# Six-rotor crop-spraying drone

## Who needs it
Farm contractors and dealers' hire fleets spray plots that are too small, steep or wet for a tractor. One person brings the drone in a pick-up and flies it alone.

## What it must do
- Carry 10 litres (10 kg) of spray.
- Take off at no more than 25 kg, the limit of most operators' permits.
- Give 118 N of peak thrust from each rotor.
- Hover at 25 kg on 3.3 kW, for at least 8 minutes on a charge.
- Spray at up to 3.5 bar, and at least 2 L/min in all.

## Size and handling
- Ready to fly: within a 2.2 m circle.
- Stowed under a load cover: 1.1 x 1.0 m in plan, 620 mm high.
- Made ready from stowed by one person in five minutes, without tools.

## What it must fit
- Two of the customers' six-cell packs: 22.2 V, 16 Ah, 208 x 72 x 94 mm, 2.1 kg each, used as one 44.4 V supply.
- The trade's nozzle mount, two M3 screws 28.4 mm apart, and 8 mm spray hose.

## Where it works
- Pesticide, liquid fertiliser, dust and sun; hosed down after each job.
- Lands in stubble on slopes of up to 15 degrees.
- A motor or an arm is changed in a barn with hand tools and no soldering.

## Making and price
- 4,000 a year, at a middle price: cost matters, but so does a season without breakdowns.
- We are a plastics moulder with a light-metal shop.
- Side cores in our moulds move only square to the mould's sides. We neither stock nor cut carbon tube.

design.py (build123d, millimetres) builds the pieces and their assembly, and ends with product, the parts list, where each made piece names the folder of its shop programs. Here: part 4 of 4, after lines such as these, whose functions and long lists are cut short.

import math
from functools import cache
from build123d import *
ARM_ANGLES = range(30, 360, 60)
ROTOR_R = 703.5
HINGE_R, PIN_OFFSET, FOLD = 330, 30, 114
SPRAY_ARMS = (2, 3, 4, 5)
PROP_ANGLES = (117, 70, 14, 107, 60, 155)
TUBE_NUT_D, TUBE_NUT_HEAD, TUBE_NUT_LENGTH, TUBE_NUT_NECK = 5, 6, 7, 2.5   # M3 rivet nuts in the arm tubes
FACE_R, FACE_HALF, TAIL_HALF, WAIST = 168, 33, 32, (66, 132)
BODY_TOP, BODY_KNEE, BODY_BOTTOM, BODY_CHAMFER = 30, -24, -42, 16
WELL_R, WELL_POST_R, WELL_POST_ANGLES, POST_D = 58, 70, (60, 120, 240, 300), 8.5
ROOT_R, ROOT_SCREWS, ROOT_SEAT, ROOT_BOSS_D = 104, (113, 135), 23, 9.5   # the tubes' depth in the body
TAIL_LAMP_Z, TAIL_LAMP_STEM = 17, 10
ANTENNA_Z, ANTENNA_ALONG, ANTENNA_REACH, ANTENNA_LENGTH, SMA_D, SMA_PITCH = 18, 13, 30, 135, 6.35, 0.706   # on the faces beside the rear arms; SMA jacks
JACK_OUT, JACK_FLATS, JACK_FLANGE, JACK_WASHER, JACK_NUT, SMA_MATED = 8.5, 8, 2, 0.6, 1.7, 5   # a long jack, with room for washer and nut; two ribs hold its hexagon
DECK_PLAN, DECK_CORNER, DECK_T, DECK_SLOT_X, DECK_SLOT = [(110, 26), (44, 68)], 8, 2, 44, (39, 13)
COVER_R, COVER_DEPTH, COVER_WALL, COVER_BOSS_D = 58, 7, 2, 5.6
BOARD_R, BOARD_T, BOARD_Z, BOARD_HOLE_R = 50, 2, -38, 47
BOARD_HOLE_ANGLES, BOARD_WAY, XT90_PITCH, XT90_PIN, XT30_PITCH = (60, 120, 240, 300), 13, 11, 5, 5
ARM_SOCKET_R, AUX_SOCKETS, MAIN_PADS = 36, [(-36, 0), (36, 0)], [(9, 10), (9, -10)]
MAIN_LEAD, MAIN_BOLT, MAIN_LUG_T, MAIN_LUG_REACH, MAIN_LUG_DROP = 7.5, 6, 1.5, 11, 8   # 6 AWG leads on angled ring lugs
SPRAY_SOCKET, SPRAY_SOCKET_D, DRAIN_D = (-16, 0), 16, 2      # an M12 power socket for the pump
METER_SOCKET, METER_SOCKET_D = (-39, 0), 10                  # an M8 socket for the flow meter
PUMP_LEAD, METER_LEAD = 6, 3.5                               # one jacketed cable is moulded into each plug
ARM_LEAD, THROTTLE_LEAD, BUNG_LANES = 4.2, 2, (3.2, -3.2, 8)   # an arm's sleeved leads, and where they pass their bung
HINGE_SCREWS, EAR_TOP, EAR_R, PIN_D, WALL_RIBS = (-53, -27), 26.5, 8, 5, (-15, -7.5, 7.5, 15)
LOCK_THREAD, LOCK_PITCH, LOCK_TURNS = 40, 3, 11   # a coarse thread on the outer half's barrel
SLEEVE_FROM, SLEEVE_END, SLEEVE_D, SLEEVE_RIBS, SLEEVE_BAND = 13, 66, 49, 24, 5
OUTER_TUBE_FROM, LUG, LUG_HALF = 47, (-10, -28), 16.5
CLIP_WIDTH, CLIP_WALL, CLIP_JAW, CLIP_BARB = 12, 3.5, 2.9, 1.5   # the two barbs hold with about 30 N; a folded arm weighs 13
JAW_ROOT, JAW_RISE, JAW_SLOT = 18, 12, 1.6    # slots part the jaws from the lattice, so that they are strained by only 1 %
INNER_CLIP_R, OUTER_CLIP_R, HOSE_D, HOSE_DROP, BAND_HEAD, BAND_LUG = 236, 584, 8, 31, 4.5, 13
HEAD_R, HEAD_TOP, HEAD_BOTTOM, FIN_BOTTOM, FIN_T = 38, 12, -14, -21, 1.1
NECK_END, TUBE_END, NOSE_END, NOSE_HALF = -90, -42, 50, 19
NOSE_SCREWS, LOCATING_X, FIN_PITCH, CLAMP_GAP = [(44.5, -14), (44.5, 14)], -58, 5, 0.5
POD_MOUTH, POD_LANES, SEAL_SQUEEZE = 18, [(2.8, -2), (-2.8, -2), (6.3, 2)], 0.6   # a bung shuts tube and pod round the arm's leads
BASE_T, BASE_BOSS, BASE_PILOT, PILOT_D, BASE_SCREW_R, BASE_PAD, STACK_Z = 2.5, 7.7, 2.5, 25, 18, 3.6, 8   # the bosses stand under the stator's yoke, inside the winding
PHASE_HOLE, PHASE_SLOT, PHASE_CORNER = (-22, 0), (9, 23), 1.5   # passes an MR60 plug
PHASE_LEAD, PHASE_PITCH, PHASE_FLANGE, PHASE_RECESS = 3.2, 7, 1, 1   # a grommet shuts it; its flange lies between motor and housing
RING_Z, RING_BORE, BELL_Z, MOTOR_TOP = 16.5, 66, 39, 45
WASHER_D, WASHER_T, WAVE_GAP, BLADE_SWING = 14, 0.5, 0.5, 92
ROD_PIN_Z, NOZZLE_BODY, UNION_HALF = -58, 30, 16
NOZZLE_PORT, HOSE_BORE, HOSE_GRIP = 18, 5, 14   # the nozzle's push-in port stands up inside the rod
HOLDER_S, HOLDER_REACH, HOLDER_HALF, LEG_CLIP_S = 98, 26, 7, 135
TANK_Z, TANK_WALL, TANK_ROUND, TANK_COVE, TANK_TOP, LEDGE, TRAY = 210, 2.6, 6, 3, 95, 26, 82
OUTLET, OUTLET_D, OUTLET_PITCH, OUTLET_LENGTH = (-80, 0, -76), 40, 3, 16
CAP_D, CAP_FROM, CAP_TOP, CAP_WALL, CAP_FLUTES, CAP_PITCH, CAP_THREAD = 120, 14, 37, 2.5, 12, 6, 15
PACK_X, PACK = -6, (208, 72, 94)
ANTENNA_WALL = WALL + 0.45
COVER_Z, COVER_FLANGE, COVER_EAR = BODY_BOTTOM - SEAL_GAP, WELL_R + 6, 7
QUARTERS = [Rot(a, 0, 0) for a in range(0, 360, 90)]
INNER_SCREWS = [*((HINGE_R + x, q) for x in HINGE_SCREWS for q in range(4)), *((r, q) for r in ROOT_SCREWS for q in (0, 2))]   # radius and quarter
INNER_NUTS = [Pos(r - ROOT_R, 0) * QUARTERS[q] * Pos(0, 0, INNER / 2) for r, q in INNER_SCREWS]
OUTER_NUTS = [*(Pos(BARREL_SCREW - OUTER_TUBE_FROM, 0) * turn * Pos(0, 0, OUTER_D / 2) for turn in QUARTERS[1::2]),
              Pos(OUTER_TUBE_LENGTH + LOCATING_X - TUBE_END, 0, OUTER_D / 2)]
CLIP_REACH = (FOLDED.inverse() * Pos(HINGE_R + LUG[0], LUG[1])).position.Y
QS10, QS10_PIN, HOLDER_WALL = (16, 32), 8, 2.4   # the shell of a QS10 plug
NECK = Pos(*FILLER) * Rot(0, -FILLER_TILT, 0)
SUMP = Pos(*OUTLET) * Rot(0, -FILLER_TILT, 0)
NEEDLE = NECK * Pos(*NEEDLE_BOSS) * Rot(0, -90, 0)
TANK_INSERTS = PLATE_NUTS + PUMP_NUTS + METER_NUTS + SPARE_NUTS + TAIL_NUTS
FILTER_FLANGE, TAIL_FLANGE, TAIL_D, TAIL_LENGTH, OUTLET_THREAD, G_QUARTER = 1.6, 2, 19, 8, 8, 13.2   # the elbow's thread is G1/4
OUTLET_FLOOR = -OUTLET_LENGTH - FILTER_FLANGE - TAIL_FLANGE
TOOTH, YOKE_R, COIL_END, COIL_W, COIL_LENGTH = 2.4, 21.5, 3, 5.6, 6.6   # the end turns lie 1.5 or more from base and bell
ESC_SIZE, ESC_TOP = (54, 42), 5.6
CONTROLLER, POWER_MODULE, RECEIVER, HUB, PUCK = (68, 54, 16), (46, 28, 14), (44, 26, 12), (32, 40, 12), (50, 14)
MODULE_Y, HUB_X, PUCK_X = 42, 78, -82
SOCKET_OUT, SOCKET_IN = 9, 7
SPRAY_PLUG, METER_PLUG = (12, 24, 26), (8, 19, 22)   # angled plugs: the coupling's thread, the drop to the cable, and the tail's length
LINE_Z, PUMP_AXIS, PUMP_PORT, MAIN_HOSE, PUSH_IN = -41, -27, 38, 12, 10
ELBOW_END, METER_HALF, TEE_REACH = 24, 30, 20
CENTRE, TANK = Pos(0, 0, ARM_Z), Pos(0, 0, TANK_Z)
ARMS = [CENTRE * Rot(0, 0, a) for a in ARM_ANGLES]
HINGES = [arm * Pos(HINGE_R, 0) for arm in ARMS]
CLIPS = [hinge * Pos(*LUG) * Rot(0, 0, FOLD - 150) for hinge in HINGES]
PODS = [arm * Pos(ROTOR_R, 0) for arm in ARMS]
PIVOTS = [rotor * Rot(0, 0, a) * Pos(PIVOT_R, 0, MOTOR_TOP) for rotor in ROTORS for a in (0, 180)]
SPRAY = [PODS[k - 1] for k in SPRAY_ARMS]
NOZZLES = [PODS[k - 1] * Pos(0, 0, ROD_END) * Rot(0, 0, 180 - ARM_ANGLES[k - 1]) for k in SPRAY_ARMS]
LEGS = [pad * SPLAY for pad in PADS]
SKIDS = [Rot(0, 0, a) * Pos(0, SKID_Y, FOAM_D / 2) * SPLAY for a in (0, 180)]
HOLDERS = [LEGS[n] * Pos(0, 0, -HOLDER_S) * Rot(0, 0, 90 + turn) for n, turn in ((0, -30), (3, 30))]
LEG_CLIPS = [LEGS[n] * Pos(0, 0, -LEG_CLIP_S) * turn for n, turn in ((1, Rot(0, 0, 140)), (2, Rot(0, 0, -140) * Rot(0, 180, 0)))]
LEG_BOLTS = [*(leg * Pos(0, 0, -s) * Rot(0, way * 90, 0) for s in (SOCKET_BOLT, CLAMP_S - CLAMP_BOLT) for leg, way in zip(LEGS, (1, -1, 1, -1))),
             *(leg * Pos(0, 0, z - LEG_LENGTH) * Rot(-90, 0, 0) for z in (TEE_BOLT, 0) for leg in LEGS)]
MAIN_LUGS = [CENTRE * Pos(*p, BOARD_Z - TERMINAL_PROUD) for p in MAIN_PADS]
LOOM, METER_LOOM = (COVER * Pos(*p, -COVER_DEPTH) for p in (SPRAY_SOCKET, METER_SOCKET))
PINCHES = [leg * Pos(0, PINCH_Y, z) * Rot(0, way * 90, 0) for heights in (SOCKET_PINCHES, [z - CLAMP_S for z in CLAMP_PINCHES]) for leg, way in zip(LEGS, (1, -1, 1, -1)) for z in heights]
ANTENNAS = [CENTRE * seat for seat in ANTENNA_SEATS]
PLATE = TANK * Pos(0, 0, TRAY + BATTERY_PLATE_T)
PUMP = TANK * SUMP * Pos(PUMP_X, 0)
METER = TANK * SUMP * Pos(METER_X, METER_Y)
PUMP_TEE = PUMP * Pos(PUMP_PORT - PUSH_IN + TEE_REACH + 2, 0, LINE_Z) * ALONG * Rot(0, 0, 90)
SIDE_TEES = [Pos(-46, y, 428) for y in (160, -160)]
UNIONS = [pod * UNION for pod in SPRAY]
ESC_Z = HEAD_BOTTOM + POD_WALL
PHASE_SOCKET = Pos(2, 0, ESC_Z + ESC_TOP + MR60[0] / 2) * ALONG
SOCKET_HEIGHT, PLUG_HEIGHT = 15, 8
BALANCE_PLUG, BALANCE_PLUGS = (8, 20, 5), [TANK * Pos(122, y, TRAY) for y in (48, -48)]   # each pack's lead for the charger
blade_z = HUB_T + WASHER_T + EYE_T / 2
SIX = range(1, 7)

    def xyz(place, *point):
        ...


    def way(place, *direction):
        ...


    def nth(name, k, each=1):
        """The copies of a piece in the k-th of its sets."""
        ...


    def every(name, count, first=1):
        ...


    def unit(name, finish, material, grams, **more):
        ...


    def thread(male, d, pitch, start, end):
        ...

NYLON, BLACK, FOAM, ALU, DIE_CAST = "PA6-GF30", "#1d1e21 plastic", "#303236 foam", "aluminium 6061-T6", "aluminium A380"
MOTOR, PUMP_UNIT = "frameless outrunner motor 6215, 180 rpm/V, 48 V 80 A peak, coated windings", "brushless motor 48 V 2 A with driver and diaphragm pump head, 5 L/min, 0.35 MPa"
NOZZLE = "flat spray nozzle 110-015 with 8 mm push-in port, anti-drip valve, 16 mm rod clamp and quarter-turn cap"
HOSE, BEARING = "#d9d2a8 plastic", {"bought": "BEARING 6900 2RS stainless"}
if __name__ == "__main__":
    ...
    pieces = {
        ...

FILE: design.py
        "Tube nut": unit("countersunk rivet nut M3, knurled, stainless", "stainless steel", "stainless steel 304", 0.7, set=True,
                         **thread(False, 3, 0.5, (0, 0, -TUBE_NUT_NECK), (0, 0, -TUBE_NUT_LENGTH))),
        "Grommet": unit("rubber grommet 14 x 7.5", "black rubber", "rubber EPDM", 1), "Lead bung": unit("slit multi-hole cable seal 23, for 2 x 4.2 and 1 x 2", "black rubber", "rubber EPDM", 5),
        "Main lug": unit("angled crimp ring lug 16 mm2 M6, tinned copper", "tin", "copper", 5),
        "Main terminal": unit("solder-in flanged power bush for M6, 11 x 4.5, tinned copper", "tin", "copper", 3.3),
        "Lug disc": unit("DIN 6796 conical spring washer M6, stainless", "stainless steel", "stainless spring steel 301", 1.4),   # drawn flat
        **{f"{name} {part}": piece for name, kind, d, pitch, coupling, lead, grams in (
            ("Spray", "M12 T-coded power, 4 poles, 63 V 12 A", SPRAY_SOCKET_D, 1.5, SPRAY_PLUG[0], "4 x 0.75 mm2", (12, 3, 14)),
            ("Meter", "M8, 3 poles, 60 V 3 A", METER_SOCKET_D, 0.75, METER_PLUG[0], "3 x 0.25 mm2", (5, 1.4, 6))) for part, piece in (
            ("socket", unit(f"panel socket {kind}, IP67, with O-ring and plugged pigtails", "nickel", "brass C360", grams[0],
                            threads=[*thread(True, d, pitch, (0, 0, 0), (0, 0, SOCKET_IN))["threads"], *thread(False, coupling, 1, (0, 0, -SOCKET_OUT), (0, 0, -1))["threads"]])),
            ("socket nut", unit(f"panel nut M{d} x {pitch}", "nickel", "brass C360", grams[1], **thread(False, d, pitch, (0, 0, 0), (0, 0, 3)))),
            ("plug", unit(f"angled plug {kind}, IP67, with coupling nut, moulded on one PUR cable {lead}", BLACK, "TPU", grams[2], **thread(True, coupling, 1, (0, 0, -SOCKET_OUT), (0, 0, -2)))))},
        "Antenna": unit("2.4 GHz dipole antenna with knuckle and SMA plug", BLACK, "ABS", 11, **thread(False, SMA_D, SMA_PITCH, (0, 0, JACK_OUT - SMA_MATED), (0, 0, JACK_OUT))),
        "Antenna jack": unit("long SMA bulkhead jack with hexagon flange, O-ring and coaxial pigtail", "gold", "brass C360", 4, **thread(True, SMA_D, SMA_PITCH, (0, 0, JACK_OUT), (0, 0, -2))),
        "Jack nut": unit("SMA panel nut 1/4-36", "gold", "brass C360", 0.4, **thread(False, SMA_D, SMA_PITCH, (0, 0, 0), (0, 0, JACK_NUT))),
        "Jack washer": unit("toothed lock washer 1/4 inch", "gold", "phosphor bronze", 0.2),
        "Stator": unit(MOTOR, "steel", "electrical steel M270-35A", 125), "Winding": unit(MOTOR, "copper", "copper", 75),
        # the same motor's rotor, named apart because it is bonded into the bell before it meets the stator
        "Magnet ring": unit("frameless outrunner motor 6215, rotor ring with 28 magnets", "black paint", "mild steel S235", 95),
        "Speed controller": unit("potted FOC speed controller, 6-12S, 80 A, supply current limited to 65 A", "#23402c plastic", "PA6", 55),
        "Pod lamp": unit("sealed LED position lamp 5 V 0.5 W", "#cfe8d2 plastic", "PC", 4), "Tail lamp": unit("sealed LED status lamp 5 V 0.5 W", "#dfe6e2 plastic", "PC", 6),
        "Flight controller": unit("flight controller 5 V 3 W, with gyroscopes, accelerometers and barometer", "#3a3d42 plastic", "ABS", 87),
        "Power module": unit("power module, 12S in, 5 V 5 A out, fused, with voltage sensing", BLACK, "ABS", 41),
        "Radio receiver": unit("2.4 GHz radio receiver 5 V 1 W", BLACK, "ABS", 20), "CAN hub": unit("CAN hub 5 V", BLACK, "ABS", 22),
        "Satellite receiver": unit("satellite receiver with compass, 5 V 0.5 W", "white plastic", "ABS", 40),
        "Arm socket": unit("XT90 socket, 45 A, 90 A peak", "yellow plastic", "PA6", 7), "Arm plug": unit("XT90 plug, 45 A, 90 A peak", "yellow plastic", "PA6", 7),
        "Phase socket": unit("MR60 three-pole socket, 35 A, 80 A peak", "yellow plastic", "PA6", 4), "Phase plug": unit("MR60 three-pole plug, 35 A, 80 A peak", "yellow plastic", "PA6", 4),
        "Small socket": unit("XT30 socket, 15 A", "yellow plastic", "PA6", 1), "Small plug": unit("XT30 plug, 15 A", "yellow plastic", "PA6", 1),
        "Battery socket": unit("QS10-S anti-spark socket, 180 A, 400 A peak", "#f0a020 plastic", "PA6", 26), "Battery plug": unit("QS10 plug, 180 A, 400 A peak", "#f0a020 plastic", "PA6", 22),
        "Battery pack": unit("lithium polymer pack 6S 22.2 V 16 Ah 25C, with 500 A short-circuit fuse, protection and thermistor", "#b4b6b4 plastic", "PVC", 2100),
        "Balance plug": unit("JST-XH plug, 7 poles, on a pack's balance lead", "white plastic", "PA6", 0.6),
        "Battery strap": unit("hook-and-loop strap 25 mm", "black fabric", "fabric", 14, flexible=True),
        "Pump": unit(PUMP_UNIT, BLACK, "PA6", 300), "Pump rotor": unit(PUMP_UNIT, "steel", "steel C45", 88),
        "Flow meter": unit("turbine flow meter 5 V with foot, push-in 12 mm", BLACK, "acetal (POM)", 40),
        "Outlet filter": unit("cone strainer 50 mesh with EPDM sealing flange", "#4a6fb0 plastic", "rubber EPDM", 6),
        "Outlet elbow": unit("push-in swivel elbow G1/4 x 12", BLACK, "acetal (POM)", 18, **thread(True, G_QUARTER, 1.337, (0, 0, OUTLET_FLOOR - TAIL_LENGTH), (0, 0, OUTLET_FLOOR - TAIL_LENGTH + 8))),
        "Outlet tail": unit("flanged union tail, G1/4 female", BLACK, "PP", 4, **thread(False, G_QUARTER, 1.337, (0, 0, -TAIL_LENGTH), (0, 0, TAIL_FLANGE))),
        "Suction hose": unit("PU hose 12 x 8, 225 long", HOSE, "TPU", 17), "Pump hose": unit("PU hose 12 x 8, 77 long", HOSE, "TPU", 6), "Rod hose": unit("PU hose 8 x 5, 177 long", HOSE, "TPU", 6.5),
        "Pump tee": unit("push-in stem tee 8-12-8", BLACK, "acetal (POM)", 14),
        "Hose tee": unit("push-in tee 8-8-8", BLACK, "acetal (POM)", 12), "Hose union": unit("push-in union 8-8", BLACK, "acetal (POM)", 7),
        "Nozzle body": unit(NOZZLE, BLACK, "PP", 32), "Nozzle cap": unit(NOZZLE, "#12a07c plastic", "PP", 8),
        "Breather": unit("two-way vent valve M12 x 1.5 with O-ring, opens inward at 5 mbar and outward at 10", BLACK, "PP", 5, **thread(True, 12, 1.5, (0, 0, 0), (0, 0, -6)))}

    def blade_of(k, i):
        return f"Blade {'CCW' if k % 2 else 'CW'}-{(k - 1) // 2 * 2 + i}"

    def sprayer(k, *names):
        """The spray parts of arm k, if it has any; a name comes with its count."""
        return [c for name, each in names for c in nth(name, SPRAY_ARMS.index(k) + 1, each)] if k in SPRAY_ARMS else []

    def of_arm(k, *names):
        return [c for name in names for c in (nth(name, k) if isinstance(name, str) else nth(name[0], k, name[1]))]

    def outer_nuts(k):
        return every("Tube nut", len(OUTER_NUTS), 6 * len(INNER_NUTS) + len(OUTER_NUTS) * (k - 1) + 1)

    bodies = {"frame": ["Body-1"], "cap": ["Filler cap-1", "Cap gasket-1", "Breather-1"], "outlet nut": ["Outlet nut-1"], "pump rotor": ["Pump rotor-1"]}
    for k in SIX:
        bodies[f"arm {k}"] = [*of_arm(k, "Outer hinge", ("Barrel screw", 2), "Outer tube", "Pod housing", "Pod heat sink", ("Clamp screw", 4), ("Nose screw", 2), "Locating screw", "Speed controller",
                                      "Phase socket", "Phase plug", "Pod lamp", "Pod gasket", "Pod bung", "Phase grommet", "Base seal", "Motor base", ("Base screw", 4), "Stator", "Winding", ("Bearing outer ring", 2), "Bearing spring"),
                              *outer_nuts(k), *sprayer(k, ("Rod mount", 1), ("Mount plate", 1), ("Mount screw", 2), ("Drop rod", 1), ("Rod bolt", 1), ("Rod nut", 1), ("Nozzle body", 1), ("Nozzle cap", 1),
                                       ("Rod hose", 1), ("Outer hose clip", 1), ("Hose union", 1)), *([f"Band screw-{SPRAY_ARMS.index(k) + 5}"] if k in SPRAY_ARMS else [])]
        bodies[f"sleeve {k}"] = of_arm(k, "Lock sleeve")
        bodies[f"rotor {k}"] = of_arm(k, "Motor bell", "Magnet ring", "Motor shaft", ("Bearing inner ring", 2), "Bearing spacer", "Shaft washer", "Shaft screw", "Propeller hub", "Hub plate",
                                      ("Hub screw", 4), ("Blade bolt", 2), ("Bolt washer", 2), ("Blade bush", 2), ("Blade washer", 2), ("Wave washer", 2))
        bodies |= {f"blade {k}{side}": [blade_of(k, i)] for i, side in ((1, "a"), (2, "b"))}

    # For folding, each hub is turned across its arm, the blades are laid back, the sleeves are run off, and the next arm is swung out of the way.
    UP, UNLOCKED = [0, 0, 1], 360 * LOCK_TURNS
    parked = {f"rotor {k}": (90 + ARM_ANGLES[k - 1] - PROP_ANGLES[k - 1] + 180) % 360 - 180 for k in SIX}
    stowed = {name: value for k in SIX for name, value in ((f"blade {k}a", BLADE_SWING - 4), (f"blade {k}b", 4 - BLADE_SWING), (f"lock {k}", UNLOCKED))}
    joints = [{"name": "pump", "type": "hinge", "on": "frame", "moves": "pump rotor", "at": xyz(PUMP, 0, 70, PUMP_AXIS), "axis": [0, 1, 0]},
              {"name": "cap", "type": "screw", "on": "frame", "moves": "cap", "at": xyz(TANK * NECK, 0, 0, CAP_TOP), "axis": way(NECK, 0, 0, 1), "pitch": CAP_PITCH, "range": [0, 1260], "comes_out": True},
              {"name": "outlet", "type": "screw", "on": "frame", "moves": "outlet nut", "at": xyz(TANK * SUMP, 0, 0, -12), "axis": way(SUMP, 0, 0, -1), "pitch": OUTLET_PITCH,
               "range": [0, 1020], "comes_out": True}]
    stops = []
    for k, hinge, pod in zip(SIX, HINGES, PODS):
        joints += [{"name": f"fold {k}", "type": "hinge", "on": "frame", "moves": f"arm {k}", "at": xyz(hinge, 0, PIN_OFFSET, 0), "axis": UP, "range": [0, FOLD],
                    "after": {**parked, **stowed, f"fold {k % 6 + 1}": 65}, "holds_by": [f"Lock sleeve-{k}", f"Inner hinge-{k}"]},
                   {"name": f"lock {k}", "type": "screw", "on": f"arm {k}", "moves": f"sleeve {k}", "at": xyz(hinge, SLEEVE_END - 6, 0, 0), "axis": way(hinge, 1, 0, 0),
                    "pitch": LOCK_PITCH, "range": [0, UNLOCKED], "holds_by": [f"Lock sleeve-{k}", f"Outer hinge-{k}"]},
                   {"name": f"rotor {k}", "type": "hinge", "on": f"arm {k}", "moves": f"rotor {k}", "at": xyz(pod, 0, 0, RING_Z), "axis": UP}]
        stops += [{"joint": f"lock {k}", "at": UNLOCKED, "between": [f"Lock sleeve-{k}", f"Barrel screw-{2 * k}"]},
                  {"joint": f"fold {k}", "at": 0, "between": [f"Outer hinge-{k}", f"Inner hinge-{k}"]}, {"joint": f"fold {k}", "at": FOLD, "between": [f"Outer tube-{k}", f"Parking clip-{k % 6 + 1}"]}]
        for i, side in ((1, "a"), (2, "b")):
            joints.append({"name": f"blade {k}{side}", "type": "hinge", "on": f"rotor {k}", "moves": f"blade {k}{side}", "at": xyz(PIVOTS[2 * k + i - 3], 0, 0, blade_z), "axis": UP,
                           "range": [-BLADE_SWING, BLADE_SWING], "holds_by": [f"Wave washer-{2 * k + i - 2}", blade_of(k, i)]})
            stops += [{"joint": f"blade {k}{side}", "at": end, "between": [blade_of(k, i), f"Propeller hub-{k}"]} for end in (-BLADE_SWING, BLADE_SWING)]

    joins = [*(["Body-1", c, "overmould"] for c in every("Root liner", 6)), *([c, "Body-1", "press"] for c in every("Insert", 30)),   # the inserts are melted in
             *([c, "Tank-1", "press"] for c in every("Tank insert", len(TANK_INSERTS))), ["Tail lamp-1", "Body-1", "glue"], ["Canopy seal-1", "Body-1", "glue"], ["Cover gasket-1", "Board cover-1", "glue"],
             *([f"{name}-1", "Deck-1", "glue"] for name in ("Flight controller", "Power module", "Radio receiver", "CAN hub", "Satellite receiver")),   # adhesive damping pads
             *([c, "Board cover-1", "snap"] for c in every("Grommet", 2)), *([c, "Distribution board-1", "solder"] for c in every("Arm socket", 6) + every("Small socket", 2) + every("Main terminal", 2)),
             *([f"{name} plug-{k}", f"{name} socket-{k}", "press"] for name, count in (("Arm", 6), ("Phase", 6), ("Small", 2), ("Battery", 2)) for k in range(1, count + 1)),   # held by their sprung pins
             *(join for k in (1, 2) for join in ([f"Battery socket-{k}", f"Plug holder-{k}", "clamp"], [f"Plug holder-{k}", f"Leg-{3 * k - 2}", "clamp"], [f"Leg hose clip-{k}", f"Leg-{k + 1}", "clamp"],
                                                 [f"Battery strap-{k}", "Battery pack-1", "tie"], [f"Battery strap-{k}", "Battery pack-2", "tie"])),   # closed by hook and loop
             *([f"Skid {name}-{k}", f"Skid-{(k + 1) // 2}", "press"] for name in ("sleeve", "plug") for k in range(1, 5)),
             # hoses and stem are held by the collets of their push-in ports and sealed by O-rings
             ["Suction hose-1", "Outlet elbow-1", "press"], ["Suction hose-1", "Flow meter-1", "press"], ["Pump hose-1", "Flow meter-1", "press"], ["Pump hose-1", "Pump-1", "press"],
             ["Needle plug-1", "Tank-1", "weld"], ["Outlet filter-1", "Tank-1", "press"], ["Pump tee-1", "Pump-1", "press"], ["Cap gasket-1", "Filler cap-1", "press"], ["Tether ring-1", "Tank-1", "snap"]]
    for k in SIX:
        joins += [[f"{a}-{k}", f"{b}-{k}", how] for a, b, how in (
            ("Speed controller", "Pod heat sink", "glue"), ("Phase socket", "Speed controller", "solder"), ("Pod lamp", "Pod heat sink", "glue"), ("Lead bung", "Root liner", "press"),
            ("Pod gasket", "Pod heat sink", "glue"), ("Pod bung", "Outer tube", "press"), ("Phase grommet", "Motor base", "press"),
            ("Stator", "Motor base", "glue"), ("Magnet ring", "Motor bell", "glue"), ("Motor shaft", "Motor bell", "press"))]
        joins += [*([c, f"Inner tube-{k}", "crimp"] for c in nth("Tube nut", k, len(INNER_NUTS))), *([c, f"Outer tube-{k}", "crimp"] for c in outer_nuts(k))]
        joins += [[f"Bearing outer ring-{2 * k - 1}", f"Motor base-{k}", "glue"], *([c, f"Motor shaft-{k}", "press"] for c in nth("Bearing inner ring", k, 2)),
                  *([c, f"Propeller hub-{k}", "press"] for c in nth("Blade bush", k, 2))]
    for n, k in enumerate(SPRAY_ARMS, 1):
        joins += [[f"Drop rod-{n}", f"Rod mount-{n}", "press"], [f"Nozzle body-{n}", f"Drop rod-{n}", "clamp"],
                  [f"Rod hose-{n}", f"Nozzle body-{n}", "press"], [f"Rod hose-{n}", f"Hose union-{n}", "press"],   # push-in ports
                  [f"Inner hose clip-{n}", f"Inner tube-{k}", "clamp"], [f"Outer hose clip-{n}", f"Outer tube-{k}", "clamp"]]

    # Electrics. Main rail: two 6S packs in series, 44.4 V, 75 A hovering at 25 kg, 84 A with 10 litres, 390 A for seconds (the packs give 400),
    #   through two QS10 plugs that are keyed and wired alike (the only isolator) and 6 AWG leads to lugs on the board's soldered terminals. The packs' fuses open only on a short.
    #   Each speed controller: XT90 on the board, sleeved 12 AWG pair through the arm, 14 A hovering, limited to 65 A (2.9 kW, which gives 118 N of thrust);
    #   throttle lead from the flight controller; three phases by an MR60 plug to its stator; its lamp.
    #   Pump: 5 A fuse and XT30 on the board, 2 A, its own driver, commanded by the flight controller. Flow meter: pulse input of the flight controller.
    #   Each has its own sealed plug and jacketed cable under the cover, where the tank is unplugged: the pump a 63 V 12 A M12, which its fuse protects, the meter an M8.
    # 5 V rail, 5 A: power module (3 A fuse and XT30 on the board) to the flight controller, which feeds receiver, CAN hub, satellite receiver and tail lamp.
    #   Two coaxial leads join the receiver to its antennas.
    # Stop: the radio's disarm switch cuts all throttles and the pump; on loss of the link or a low battery the flight controller returns and lands.
    # The cores of a small lead are drawn as one cable
    X, Y, Z, BACK, DOWN = (1, 0, 0), (0, 1, 0), (0, 0, 1), (-1, 0, 0), (0, 0, -1)
    RED, DARK, GREY = "#c0281e rubber", "black rubber", "#d8d8d8 rubber"

    def via(place, *points, body="frame"):
        """Points of a cable, each with its heading, in the frame of a place."""
        return [[body, xyz(place, *point), way(place, *heading)] for point, heading in points]

    def cable(d, finish, *runs):
        return {"d": d, "finish": finish, "through": [point for run in runs for point in run]}

    def waves(start, end, count, y, height):
        """A lead that lies in so many half waves along x."""
        crests = [(start + 27 + n * (end - start - 54) / count, y, height * (-1) ** n) for n in range(count + 1)]
        return [(point, X) for point in ((start, y, 0), *crests, (end, y, 0))]

    def along_arm(k, lane, y, last):
        """Through the bungs and both tubes to the speed controller, in the middle of the tube at its rivet nuts. The waves hold over 70 mm of slack; folding takes 60."""
        arm, pod = ARMS[k - 1], PODS[k - 1]
        return [*via(arm, ((WELL_R - 4, lane, 0), X), ((WELL_R + 8, lane, 0), X), *waves(ROOT_SCREWS[1] - 10, HINGE_R + HINGE_SCREWS[0] + 10, 3, y, 11.5), ((HINGE_R - 8, y, 0), X)),
                *via(arm, *waves(HINGE_R + OUTER_TUBE_FROM + 3, ROTOR_R + LOCATING_X - 10, 6, y, 10), body=f"arm {k}"),
                *via(pod, ((TUBE_END - 3, *last), X), ((TUBE_END + 4, *last), X), ((-ESC_SIZE[0] / 2, last[0], -2), X), body=f"arm {k}")]

    plug_top, deck_z = BOARD_Z + BOARD_T + SOCKET_HEIGHT + PLUG_HEIGHT, BODY_TOP + DECK_T
    port_z, end_x = deck_z + CONTROLLER[2] / 2, CONTROLLER[0] / 2 - 0.5
    # 100 of each phase lead lie under the roof, round the controller, so that the housing can be laid beside the heat sink and unplugged
    phase_leads = [(-1, 1, [((-21, -17, 0.5), (0.25, -1, -0.2)), ((-8, -27, -1), (1, -0.1, -0.1)), ((22, -19, -4.8), (1, 0.4, 0)), ((35, -4, -5.6), Y)]),
                   (1, 0, [((-21, 17, 0.5), (0.25, 1, -0.2)), ((-8, 27, 0), (1, 0.1, 0)), ((23, 21.5, 0), (1, -0.2, 0)), ((34, 10.5, 0), (0, -1, 0))]),
                   (0, -1, [((-13, 5, 2), (1, 0.8, 0)), ((1, 14, 4.8), (1, 0.2, 0)), ((24, 15, 4.8), X), ((36, 4, 2.5), (0, -1, -0.3))])]
    cables = []
    for k, arm, pod in zip(SIX, ARMS, PODS):
        for y, colour in ((1, RED), (-1, DARK)):
            cables.append(cable(ARM_LEAD, colour, via(arm, ((ARM_SOCKET_R, XT90_PITCH / 2 * y, plug_top), Z), ((ARM_SOCKET_R + 4, 4.6 * y, -4), (1, -0.15 * y, 1))),
                                along_arm(k, BUNG_LANES[0] * y, 2.3 * y, POD_LANES[y < 0])))
        east, lane = ((1, 12), (1, 20), (-1, 16), (-1, -12), (-1, -20), (1, -16))[k - 1]
        drop = via(CENTRE, ((east * end_x, lane, port_z), (east, 0, 0)), ((east * DECK_SLOT_X, lane, deck_z - 3), DOWN))
        inward = via(arm, ((30, -14, 14), (0.4, 1, -0.4))) if k in (2, 5) else via(arm, ((43, 9, 12), DOWN))
        cables.append(cable(THROTTLE_LEAD, GREY, drop, inward, along_arm(k, BUNG_LANES[2], 5.6, POD_LANES[2])))
        for hole, pole, slack in phase_leads:
            cables.append(cable(PHASE_LEAD, DARK, via(pod, *(((PHASE_HOLE[0], PHASE_PITCH * hole, z), DOWN) for z in (HEAD_TOP + STACK_Z - COIL_END + 1, HEAD_TOP - PHASE_RECESS)), *slack, body=f"arm {k}"),
                                via(pod * PHASE_SOCKET, ((0, PHASE_PITCH * pole, 13 + PLUG_HEIGHT), DOWN), body=f"arm {k}")))
        cables.append(cable(1.5, GREY, via(pod, ((ESC_SIZE[0] / 2, 0, ESC_Z + 4), X), ((NOSE_END - 4, 0, ESC_Z + 4), X), body=f"arm {k}")))

    # Main leads. Every battery plug has plus at +y. The board's plus comes from the first pack's plus and its minus from the second pack's minus;
    # the link joins the first pack's minus to the second's plus. Each lead lies beside the one that carries its current back, to spare the compass.
    PLUS, MINUS = QS10_PIN, -QS10_PIN

    def across_tail(side, x):
        return via(CENTRE, ((x, side * 40, -70), (0, side, 0)), ((x - 3, side * 112, -68), (-0.1, side, 0)))

    for holder, lug, side, pole, colour in zip(HOLDERS, MAIN_LUGS, (1, -1), (PLUS, MINUS), (RED, DARK)):
        cables.append(cable(MAIN_LEAD, colour, via(lug, ((MAIN_LUG_REACH, 0, -MAIN_LUG_DROP), DOWN), ((MAIN_LUG_REACH, 0, COVER_Z - COVER_DEPTH - BOARD_Z - 1), DOWN)),
                            via(CENTRE, ((27.5, side * 8, -70), (1, -side * 0.3, -1)), ((46, side * 4, -77), X), ((74, side * 4, -73), X)), across_tail(side, 104), via(holder, ((HOLDER_REACH, pole, 8), DOWN))))
        for pin, lead in ((PLUS, RED), (MINUS, DARK)):
            y = side * pin * 0.6
            cables.append(cable(MAIN_LEAD, lead, via(holder, ((HOLDER_REACH, pin, -26), DOWN)),
                                via(PLATE, ((128, side * (160 + y), 6), (1, -side * 0.5, 0)), ((152 + y, side * 110, 26), (0, -side, 0.4)),
                                    ((128, side * (46 - y), 52), (-1, -side * 0.2, 0.1)), ((PACK_X + PACK[0] / 2, side * (44 - y), 54), BACK))))
    cables.append(cable(MAIN_LEAD, DARK, via(HOLDERS[0], ((HOLDER_REACH, MINUS, 8), Z)), [[body, point, [-v for v in heading]] for body, point, heading in across_tail(1, 112)[::-1]],
                        across_tail(-1, 112), via(HOLDERS[1], ((HOLDER_REACH, PLUS, 8), DOWN))))

    cables += [cable(3.5, RED, via(PLATE, ((PACK_X + PACK[0] / 2, side * 22, 30), X), ((112, side * 27, 22), (0, side * 0.6, -1)), ((107, side * 43, 6), (0, side, -0.8))),
                     via(plug, ((0, 0, BALANCE_PLUG[2] / 2), X))) for plug, side in zip(BALANCE_PLUGS, (1, -1))]

    # the deck's modules
    small_top = BOARD_Z + BOARD_T + 16
    cables += [cable(3, RED, via(CENTRE, ((*AUX_SOCKETS[1], small_top), Z), ((DECK_SLOT_X, 2, deck_z), Z), ((DECK_SLOT_X + 2, 20, deck_z + 16), Y),
                                 ((36, MODULE_Y, deck_z + 9), (-1, 0.2, -0.3)), ((POWER_MODULE[0] / 2 - 0.5, MODULE_Y, deck_z + 7), BACK))),
               *(cable(2, GREY, via(CENTRE, ((0.5 - size[0] / 2, side * MODULE_Y, deck_z + size[2] / 2), BACK), ((-48, side * 32, port_z), (0, -side, 0)), ((-end_x, side * 22, port_z + 1), X)))
                 for side, size in ((1, POWER_MODULE), (-1, RECEIVER))),
               cable(2.5, DARK, via(CENTRE, ((end_x, -6, port_z), X), ((HUB_X - HUB[0] / 2 + 0.5, -6, deck_z + HUB[2] / 2), X))),
               cable(2.5, DARK, via(CENTRE, ((-end_x, 7, port_z), BACK), ((PUCK_X + PUCK[0] / 2 - 1, 7, deck_z + 5), BACK))),
               cable(2, GREY, via(CENTRE, ((FACE_R - 3.3, 0, TAIL_LAMP_Z), BACK), ((FACE_R - 12, 0, 26), Z), ((FACE_R - 22, 0, 35), BACK), ((HUB_X + 30, 3, deck_z + 12), (-1, 0, 0.2)),
                                  ((HUB_X - 14, 4, deck_z + 15), BACK), ((end_x, 4, port_z), BACK)))]

    for antenna, side in zip(ANTENNAS, (1, -1)):
        over_deck = [((56, 30, deck_z + 22), (0, -1, 0.1)), ((54, -20, deck_z + 20), (-0.2, -1, -0.3))] if side > 0 else []
        cables.append(cable(1.5, DARK, via(antenna, ((0, 0, -ANTENNA_WALL - 5), DOWN)), via(CENTRE, ((108, side * 98, BODY_TOP - 2), (-0.3, -side * 0.5, 1)), ((90, side * 78, deck_z + 4), (-1, -side, 0.1)),
                                                                                          *over_deck, ((RECEIVER[0] / 2 - 0.5, 4 * side - MODULE_Y, deck_z + RECEIVER[2] / 2), BACK))))

    # pump and flow meter: the sockets' pigtails rise through the board; the plugs' cables go round the far side of the tank
    def through_board(x, y):
        return via(LOOM, ((x, y, BOARD_Z - COVER_Z + COVER_DEPTH), Z), ((x, y, 24), Z))

    def from_socket(y):
        return [*via(LOOM, ((0, y, SOCKET_IN), Z)), *through_board(0, y)]

    def to_tank(loom, plug, x):
        return [*via(loom, ((0, plug[2], -plug[1]), Y)), *via(TANK, ((x, 110, 178), (0, 1, -1)), ((x, 165, 22), DOWN), ((x + 2, 158, -18), (0.2, -1, -1.4)))]

    cables += [cable(3.5, DARK, from_socket(-2), via(CENTRE, ((-16, -2, small_top + 2), Z), ((-26, -1, small_top + 12), BACK), ((*AUX_SOCKETS[0], small_top), DOWN))),
               cable(2, GREY, from_socket(2), via(CENTRE, ((-28, 3, 10), (-1, 0, 1)), ((-DECK_SLOT_X, 2, deck_z - 3), Z), ((-end_x, 2, port_z), X))),
               cable(2, GREY, via(METER_LOOM, ((0, 0, SOCKET_IN), Z), ((7, 2, SOCKET_IN + 3), X), ((16, 3, SOCKET_IN + 3), X)), through_board(-3.5, 3),
                     via(CENTRE, ((-30, 6.5, 10), (-1, 0, 1)), ((-DECK_SLOT_X, 6.5, deck_z - 3), Z), ((-end_x, 11, port_z), X))),
               cable(PUMP_LEAD, DARK, to_tank(LOOM, SPRAY_PLUG, -12), via(PUMP, ((-32, 124, -16), (1, -0.2, -0.3)), ((-6, 101, -20), (0.2, -1, 0)))),
               cable(METER_LEAD, GREY, to_tank(METER_LOOM, METER_PLUG, -20), via(METER, ((-4, 36, -8), (0, -0.6, -1)), ((0, 16, LINE_Z + 12), (0, -1, 0))))]

    # hoses, 8 x 5: from the pump's tee round the tank and up a front leg to a tee on each side, and on under the arms to the rods' unions; the tees hang in the hoses
    def to_nozzle(k):
        arm = ARMS[k - 1]
        return [*via(arm, ((INNER_CLIP_R - 4, 0, -HOSE_DROP), X), ((INNER_CLIP_R + 4, 0, -HOSE_DROP), X), ((HINGE_R - 10, 0, -36), (1, 0, -0.1))),
                *via(arm, ((460, 0, -44), X), ((OUTER_CLIP_R - 4, 0, -HOSE_DROP), X), ((OUTER_CLIP_R + 4, 0, -HOSE_DROP), X), body=f"arm {k}"),
                *via(UNIONS[SPRAY_ARMS.index(k)], ((-UNION_HALF, 0, 0), X), ((HOSE_GRIP - UNION_HALF, 0, 0), X), body=f"arm {k}")]

    for tee, clip, side, (beside, ahead) in zip(SIDE_TEES, LEG_CLIPS, (1, -1), ((2, 3), (5, 4))):
        cables += [cable(HOSE_D, HOSE, via(PUMP_TEE, ((side * 6, 0, 0), (side, 0, 0)), ((side * TEE_REACH, 0, 0), (side, 0, 0))),
                         via(TANK, ((104, side * 108, -72), (-0.6, side, 0.35)), ((24, side * 168, 6), (-0.55, side * 0.15, 1))),
                         via(clip, *(((0, -HOSE_DROP, side * z), (0, 0, side)) for z in (-4, 4))),
                         via(tee, ((0, 0, -TEE_REACH - 2), Z), ((0, 0, -8), Z))),
                   cable(HOSE_D, HOSE, via(tee, ((6, 0, 0), X), ((TEE_REACH, 0, 0), X), ((47, side * 29, 8), (0, side, 0.45))), to_nozzle(beside)),
                   cable(HOSE_D, HOSE, via(tee, ((-6, 0, 0), BACK), ((-TEE_REACH, 0, 0), BACK), ((-70, -side * 26, 4), (-1, -side * 0.9, 0.1)), ((-120, -side * 52, 15), (-1, 0, 0.2))), to_nozzle(ahead))]

    def put(copies, place=Location(), heading=Z, travel=30):
        return {"put": [copies] if isinstance(copies, str) else copies, "from": way(place, *heading), "travel": travel}

    def group(name, first, *steps):
        return {"group": name, "steps": [{"put": [first]}, *steps]}

    def bolted(*numbers):
        return [put(f"Leg {name}-{n}", LEG_BOLTS[n - 1], heading, travel) for n in numbers for name, heading, travel in (("bolt", Z, 40), ("nut", DOWN, 12))]

    def pinched(pair):
        return [put(nth(f"Pinch {name}", pair, 2), PINCHES[2 * pair - 1], heading, travel) for name, heading, travel in (("bolt", Z, 20), ("nut", DOWN, 10))]

    order = [{"put": every("Root liner", 6)}, put("Body-1", travel=80), put([*every("Insert", 10)], travel=10), put(every("Insert", 20, 11), heading=DOWN, travel=10), put("Tail lamp-1", heading=X, travel=10),
             *(put(f"{name}-{n}", antenna, heading, travel) for n, antenna in enumerate(ANTENNAS, 1)
               for name, heading, travel in (("Antenna jack", DOWN, 12), ("Jack washer", Z, 10), ("Jack nut", Z, 10), ("Antenna", Z, 10))),
             group("board", "Distribution board-1", put(every("Arm socket", 6) + every("Small socket", 2) + every("Main terminal", 2)),
                   *(put(every(name, 2), heading=heading, travel=25) for name, heading in (("Main lug", DOWN), ("Lug washer", DOWN), ("Lug bolt", DOWN), ("Lug disc", Z), ("Lug nut", Z)))),
             group("cover", "Board cover-1", put([*every("Grommet", 2), "Spray socket-1", "Meter socket-1"], heading=DOWN, travel=10), put(["Spray socket nut-1", "Meter socket nut-1"], travel=10),
                   put("Cover gasket-1", travel=10), put("@board"), put(every("Board screw", 4), travel=15)),
             put("@cover", heading=DOWN, travel=50), put(every("Cover screw", 4), heading=DOWN, travel=15),
             put(every("Leg socket", 4), heading=DOWN), put(every("Pad screw", 16), heading=DOWN, travel=15)]
    for n, leg in enumerate(LEGS, 1):
        order += [put(f"Leg-{n}", leg, DOWN, 60), *bolted(n), *pinched(n)]
        if n in (1, 4):
            h = (n + 2) // 3
            order += [put(f"Plug holder-{h}", leg, DOWN, 380), put(f"Battery socket-{h}", leg, DOWN), put(every("Band screw", 2, 7 + 2 * h), HOLDERS[h - 1], Y, 15)]
        else:
            order += [put(f"Leg hose clip-{n - 1}", leg, DOWN, 340), put(f"Band screw-{11 + n}", LEG_CLIPS[n - 2], X, 15)]
        order += [put(f"Tank clamp-{n}", leg, DOWN, 280), *bolted(4 + n), *pinched(4 + n)]
    for n, skid in enumerate(SKIDS, 1):
        ends = ((2 * n - 1, X), (2 * n, BACK))
        order += [group(f"skid {n}", f"Skid-{n}", *(put(f"{name}-{i}", skid, heading, travel) for i, heading in ends for name, travel in (("Skid tee", 230), ("Skid sleeve", 180), ("Skid plug", 20))),
                        *bolted(11 + 2 * n, 12 + 2 * n)), put(f"@skid {n}", skid, DOWN, 40), *bolted(7 + 2 * n, 8 + 2 * n)]
    for k, arm, hinge in zip(SIX, ARMS, HINGES):
        def clipped(name, first, heading, travel):
            if k not in SPRAY_ARMS:
                return []
            n = SPRAY_ARMS.index(k) + 1
            return [put(f"{name}-{n}", arm, heading, travel), put(f"Band screw-{first + n}", arm, Y, 15)]

        bearings = [[f"Bearing {side} ring-{2 * k - i}" for side in ("outer", "inner")] for i in (1, 0)]
        # Each ring is pressed on by itself: the upper bearing on the bare shaft, and the shaft into the lower one while its inner ring is backed up.
        # The phase plug hangs on the winding's leads and goes through the slots of base and housing; it is pushed home while the housing lies beside the heat sink.
        order += [group(f"bell {k}", f"Motor bell-{k}", put(f"Motor shaft-{k}", travel=40), put(f"Magnet ring-{k}", heading=DOWN, travel=20),
                        put(bearings[1], heading=DOWN, travel=28), put(f"Bearing spacer-{k}", heading=DOWN, travel=22)),
                  group(f"motor {k}", f"Motor base-{k}", put(bearings[0], heading=DOWN, travel=12), put(f"Bearing spring-{k}", travel=12), put(of_arm(k, "Stator", "Winding"), travel=25),
                        put(f"@bell {k}", travel=40), put(f"Shaft washer-{k}", heading=DOWN, travel=10), put(f"Shaft screw-{k}", heading=DOWN, travel=12),
                        put(of_arm(k, "Phase grommet", "Base seal"), heading=DOWN, travel=10)),
                  group(f"housing {k}", f"Pod housing-{k}", put(f"@motor {k}", travel=15), put(nth("Base screw", k, 4), heading=DOWN, travel=20)),
                  group(f"sink {k}", f"Pod heat sink-{k}", put(f"Speed controller-{k}", travel=20), put(f"Phase socket-{k}", travel=15), put(f"Pod lamp-{k}", travel=20), put(f"Pod gasket-{k}", travel=10)),
                  group(f"outer {k}", f"Outer tube-{k}", *(put(c, arm * nut, Z, 12) for c, nut in zip(outer_nuts(k), OUTER_NUTS))),
                  group(f"arm {k}", f"Inner tube-{k}",
                        *(put([c for c, (_, side) in zip(nth("Tube nut", k, len(INNER_NUTS)), INNER_SCREWS) if side == q], arm * turn, Z, 12) for q, turn in enumerate(QUARTERS)),
                        *clipped("Inner hose clip", 0, X, 100), put(f"Inner hinge-{k}", arm, X, 70),
                        *(put([f"Hinge screw-{8 * k - 7 + q + i}" for i in (0, 4)], arm * turn, Z, 14) for q, turn in enumerate(QUARTERS)),
                        put(f"Parking clip-{k}", CLIPS[k - 1], X), put(f"Clip bolt-{k}", travel=55), put(f"Clip nut-{k}", heading=DOWN, travel=15),
                        put(f"Outer hinge-{k}", arm, X, 70), put(f"Pivot bolt-{k}", travel=65), put(f"Pivot nut-{k}", heading=DOWN, travel=15),
                        put(f"Lock sleeve-{k}", arm, X, 110), put(f"@outer {k}", arm, X, 70),
                        *(put(f"Barrel screw-{2 * k - 1 + q}", arm * turn, Z, 14) for q, turn in enumerate(QUARTERS[1::2])), *clipped("Outer hose clip", 4, X, 90),
                        put(f"Pod bung-{k}", arm, X, 10), put(f"@sink {k}", heading=DOWN), put(f"Phase plug-{k}", arm, X, 9), put(f"@housing {k}"),
                        put(of_arm(k, ("Clamp screw", 4), ("Nose screw", 2), "Locating screw"), travel=25)),
                  put(f"Root collar-{k}", arm, X, 20), put(f"@arm {k}", arm, X, 90), put(nth("Root screw", 2 * k - 1, 2), travel=25), put(nth("Root screw", 2 * k, 2), heading=DOWN, travel=35),
                  put(f"Lead bung-{k}", arm, BACK, 12)]
    order += [group("cap", "Filler cap-1", put("Cap gasket-1", NECK, DOWN)),
              {"group": "tank", "steps": [
                  {"put": ["Tank-1"]}, put("Needle plug-1", NEEDLE, Z, 8), *(put(f"Tank insert-{n}", boss, Z, 12) for n, boss in enumerate(TANK_INSERTS, 1)),
                  put("Outlet filter-1", SUMP, DOWN, 40), put("Outlet tail-1", SUMP, DOWN, 10), put("Outlet nut-1", SUMP, DOWN, 25), put("Outlet elbow-1", SUMP, DOWN, 15),
                  put(["Pump-1", "Pump rotor-1"], SUMP, DOWN), put(every("Pump screw", 4), SUMP, DOWN, 15), put("Pump tee-1", SUMP, X, 15), put("Pump hose-1", SUMP, BACK, 15),
                  put("Flow meter-1", SUMP, Y, 15), put(every("Meter screw", 2), SUMP, DOWN, 15), put("Suction hose-1", SUMP, Y, 15), put("Battery plate-1"), put(["Plate screw-1", "Thumb screw-1"], travel=15),
                  put("Tether ring-1", NECK, Z, 40), put("@cap", NECK, Z, 25), put("Tether-1", NECK, Z, 45), put("Breather-1", NECK, Z, 12), put("Tether bolt-1", NECK, Y), put("Tether nut-1", NECK, (0, -1, 0), 10)]},
              put(["Spray plug-1", "Meter plug-1"], heading=DOWN, travel=10), put(every("Tank nut", 4), travel=25),
              put("@tank", heading=DOWN, travel=350), *(put(every(f"Tank {name}", 4), heading=DOWN, travel=60) for name in ("sleeve", "washer", "screw")),
              put(every("Rod mount", 4), heading=DOWN), put(every("Mount plate", 4), heading=DOWN, travel=65), put(every("Mount screw", 8), heading=DOWN, travel=15), put(every("Drop rod", 4), heading=DOWN, travel=40),
              *(put(f"Rod {name}-{n}", pod, heading, 35) for n, pod in enumerate(SPRAY, 1) for name, heading in (("bolt", X), ("nut", BACK))),
              {"put": every("Rod hose", 4), "in_place": "threaded"}, *(put([f"Nozzle body-{n}", f"Nozzle cap-{n}"], heading=DOWN) for n in range(1, 5)),
              *(put(f"Hose union-{n}", union, BACK, 15) for n, union in enumerate(UNIONS, 1)), put(every("Hose tee", 2), heading=DOWN, travel=10),
              put(every("Arm plug", 6) + every("Small plug", 2), travel=70), put("Deck-1"), put(every("Deck screw", 4), travel=15),
              *(put(f"{name}-1") for name in ("Flight controller", "Power module", "Radio receiver", "CAN hub", "Satellite receiver", "Canopy seal")),
              put("Canopy-1", travel=50), put(every("Canopy screw", 6), travel=20),
              *({"put": [c], "path": [[0, 0, 4], [300, 0, 0]]} for c in every("Battery pack", 2)), put(every("Balance plug", 2)), {"put": every("Battery strap", 2), "in_place": "tied"},
              *(put(f"Battery plug-{n}", holder, DOWN, 12) for n, holder in enumerate(HOLDERS, 1))]
    for k in SIX:   # blades are paired by their moment, and each propeller is balanced on an arbor before it goes on
        order += [group(f"propeller {k}", f"Propeller hub-{k}", put(nth("Blade bush", k, 2), heading=DOWN, travel=20), put(nth("Blade washer", k, 2), travel=15),
                        put([blade_of(k, 1), blade_of(k, 2)], travel=20), put(nth("Wave washer", k, 2), travel=10),
                        put(f"Hub plate-{k}", travel=10), put(nth("Bolt washer", k, 2), travel=5), put(nth("Blade bolt", k, 2), travel=20)), put(f"@propeller {k}"), put(nth("Hub screw", k, 4))]

    JAWS = {"upper jaw": 1, "lower jaw": -1}
    spin = {f"rotor {k}": parked[f"rotor {k}"] + (2880 if k % 2 else -2880) for k in SIX}
    product = {
        "name": "Six-rotor crop spraying drone, 10 litres", "yearly": 4000, "pieces": pieces, "bodies": bodies, "joins": joins, "joints": joints, "stops": stops,
        # rotors: 0.053 N m/A at 30 A and at 80 A, 6500 rpm; 118 N of thrust each is 2.7 times the weight with 10 litres
        "drives": [*({"joint": f"rotor {k}", "by": [f"Stator-{k}", f"Magnet ring-{k}"], "rated": 1.6, "peak": 4.2, "speed": 39000} for k in SIX),
                   {"joint": "pump", "by": ["Pump-1", "Pump rotor-1"], "rated": 0.2, "peak": 0.4, "speed": 18000}],
        "tools": [{"on": "Tank-1", "at": [0, 0, TANK_Z], "payload_kg": 10}], "balances": True,   # 17 kg with its packs: the tank's long tick, 8 litres, makes the rated 25 kg; drives and wiring bear 10
        "slings": [["Tether-1", "frame", "cap"]],
        "limbs": [{"name": f"{jaw} {k}", "of": f"Parking clip-{k}", "box": [[CLIP_REACH - JAW_ROOT + 1, min(10.5 * side, 25 * side), -CLIP_WIDTH], [CLIP_REACH + 20, max(10.5 * side, 25 * side), CLIP_WIDTH]],
                   "at": xyz(clip, CLIP_REACH - JAW_ROOT + 1, 0, 13 * side), "axis": way(clip, 0, -side, 0), "range": [0, 3.8]} for k, clip in zip(SIX, CLIPS) for jaw, side in JAWS.items()],
        "followers": [{"joint": f"{jaw} {k % 6 + 1}", "between": [f"{jaw} {k % 6 + 1}", f"Outer tube-{k}"], "toward": -1} for k in SIX for jaw in JAWS],
        "cables": cables, "order": order,
        "show": [{"light": True, "seconds": 0.3}, {"move": {**spin, "pump": 2880}, "seconds": 3, "steady": True}, {"move": stowed, "seconds": 1.2}, {"move": {f"fold {k}": FOLD for k in SIX}, "seconds": 1.8}],
        "carries": [{"on": ["Tank-1"], "newtons": 100}],
        "spec": {"grams": 16700, "volts": 44.4, "watts": 3300,   # 12.5 kg of frame and motors, and 4.2 kg of battery
                 "loads": [{"on": "Motor bell-1", "newtons": 118, "way": UP, "at": xyz(PODS[0], 0, 0, MOTOR_TOP)}],   # one rotor's peak thrust
                 "flows": [{"of": "water", "bar": 0.02, "in": xyz(TANK * SUMP, 0, 0, -8), "out": xyz(PUMP, 0, 0, LINE_Z), "bore": 6},
                           {"of": "water", "bar": 3.5, "in": xyz(UNIONS[0], 6, 0, 0), "out": xyz(NOZZLES[0], 0, 0, -NOZZLE_BODY - 18), "bore": 1.2}]}}
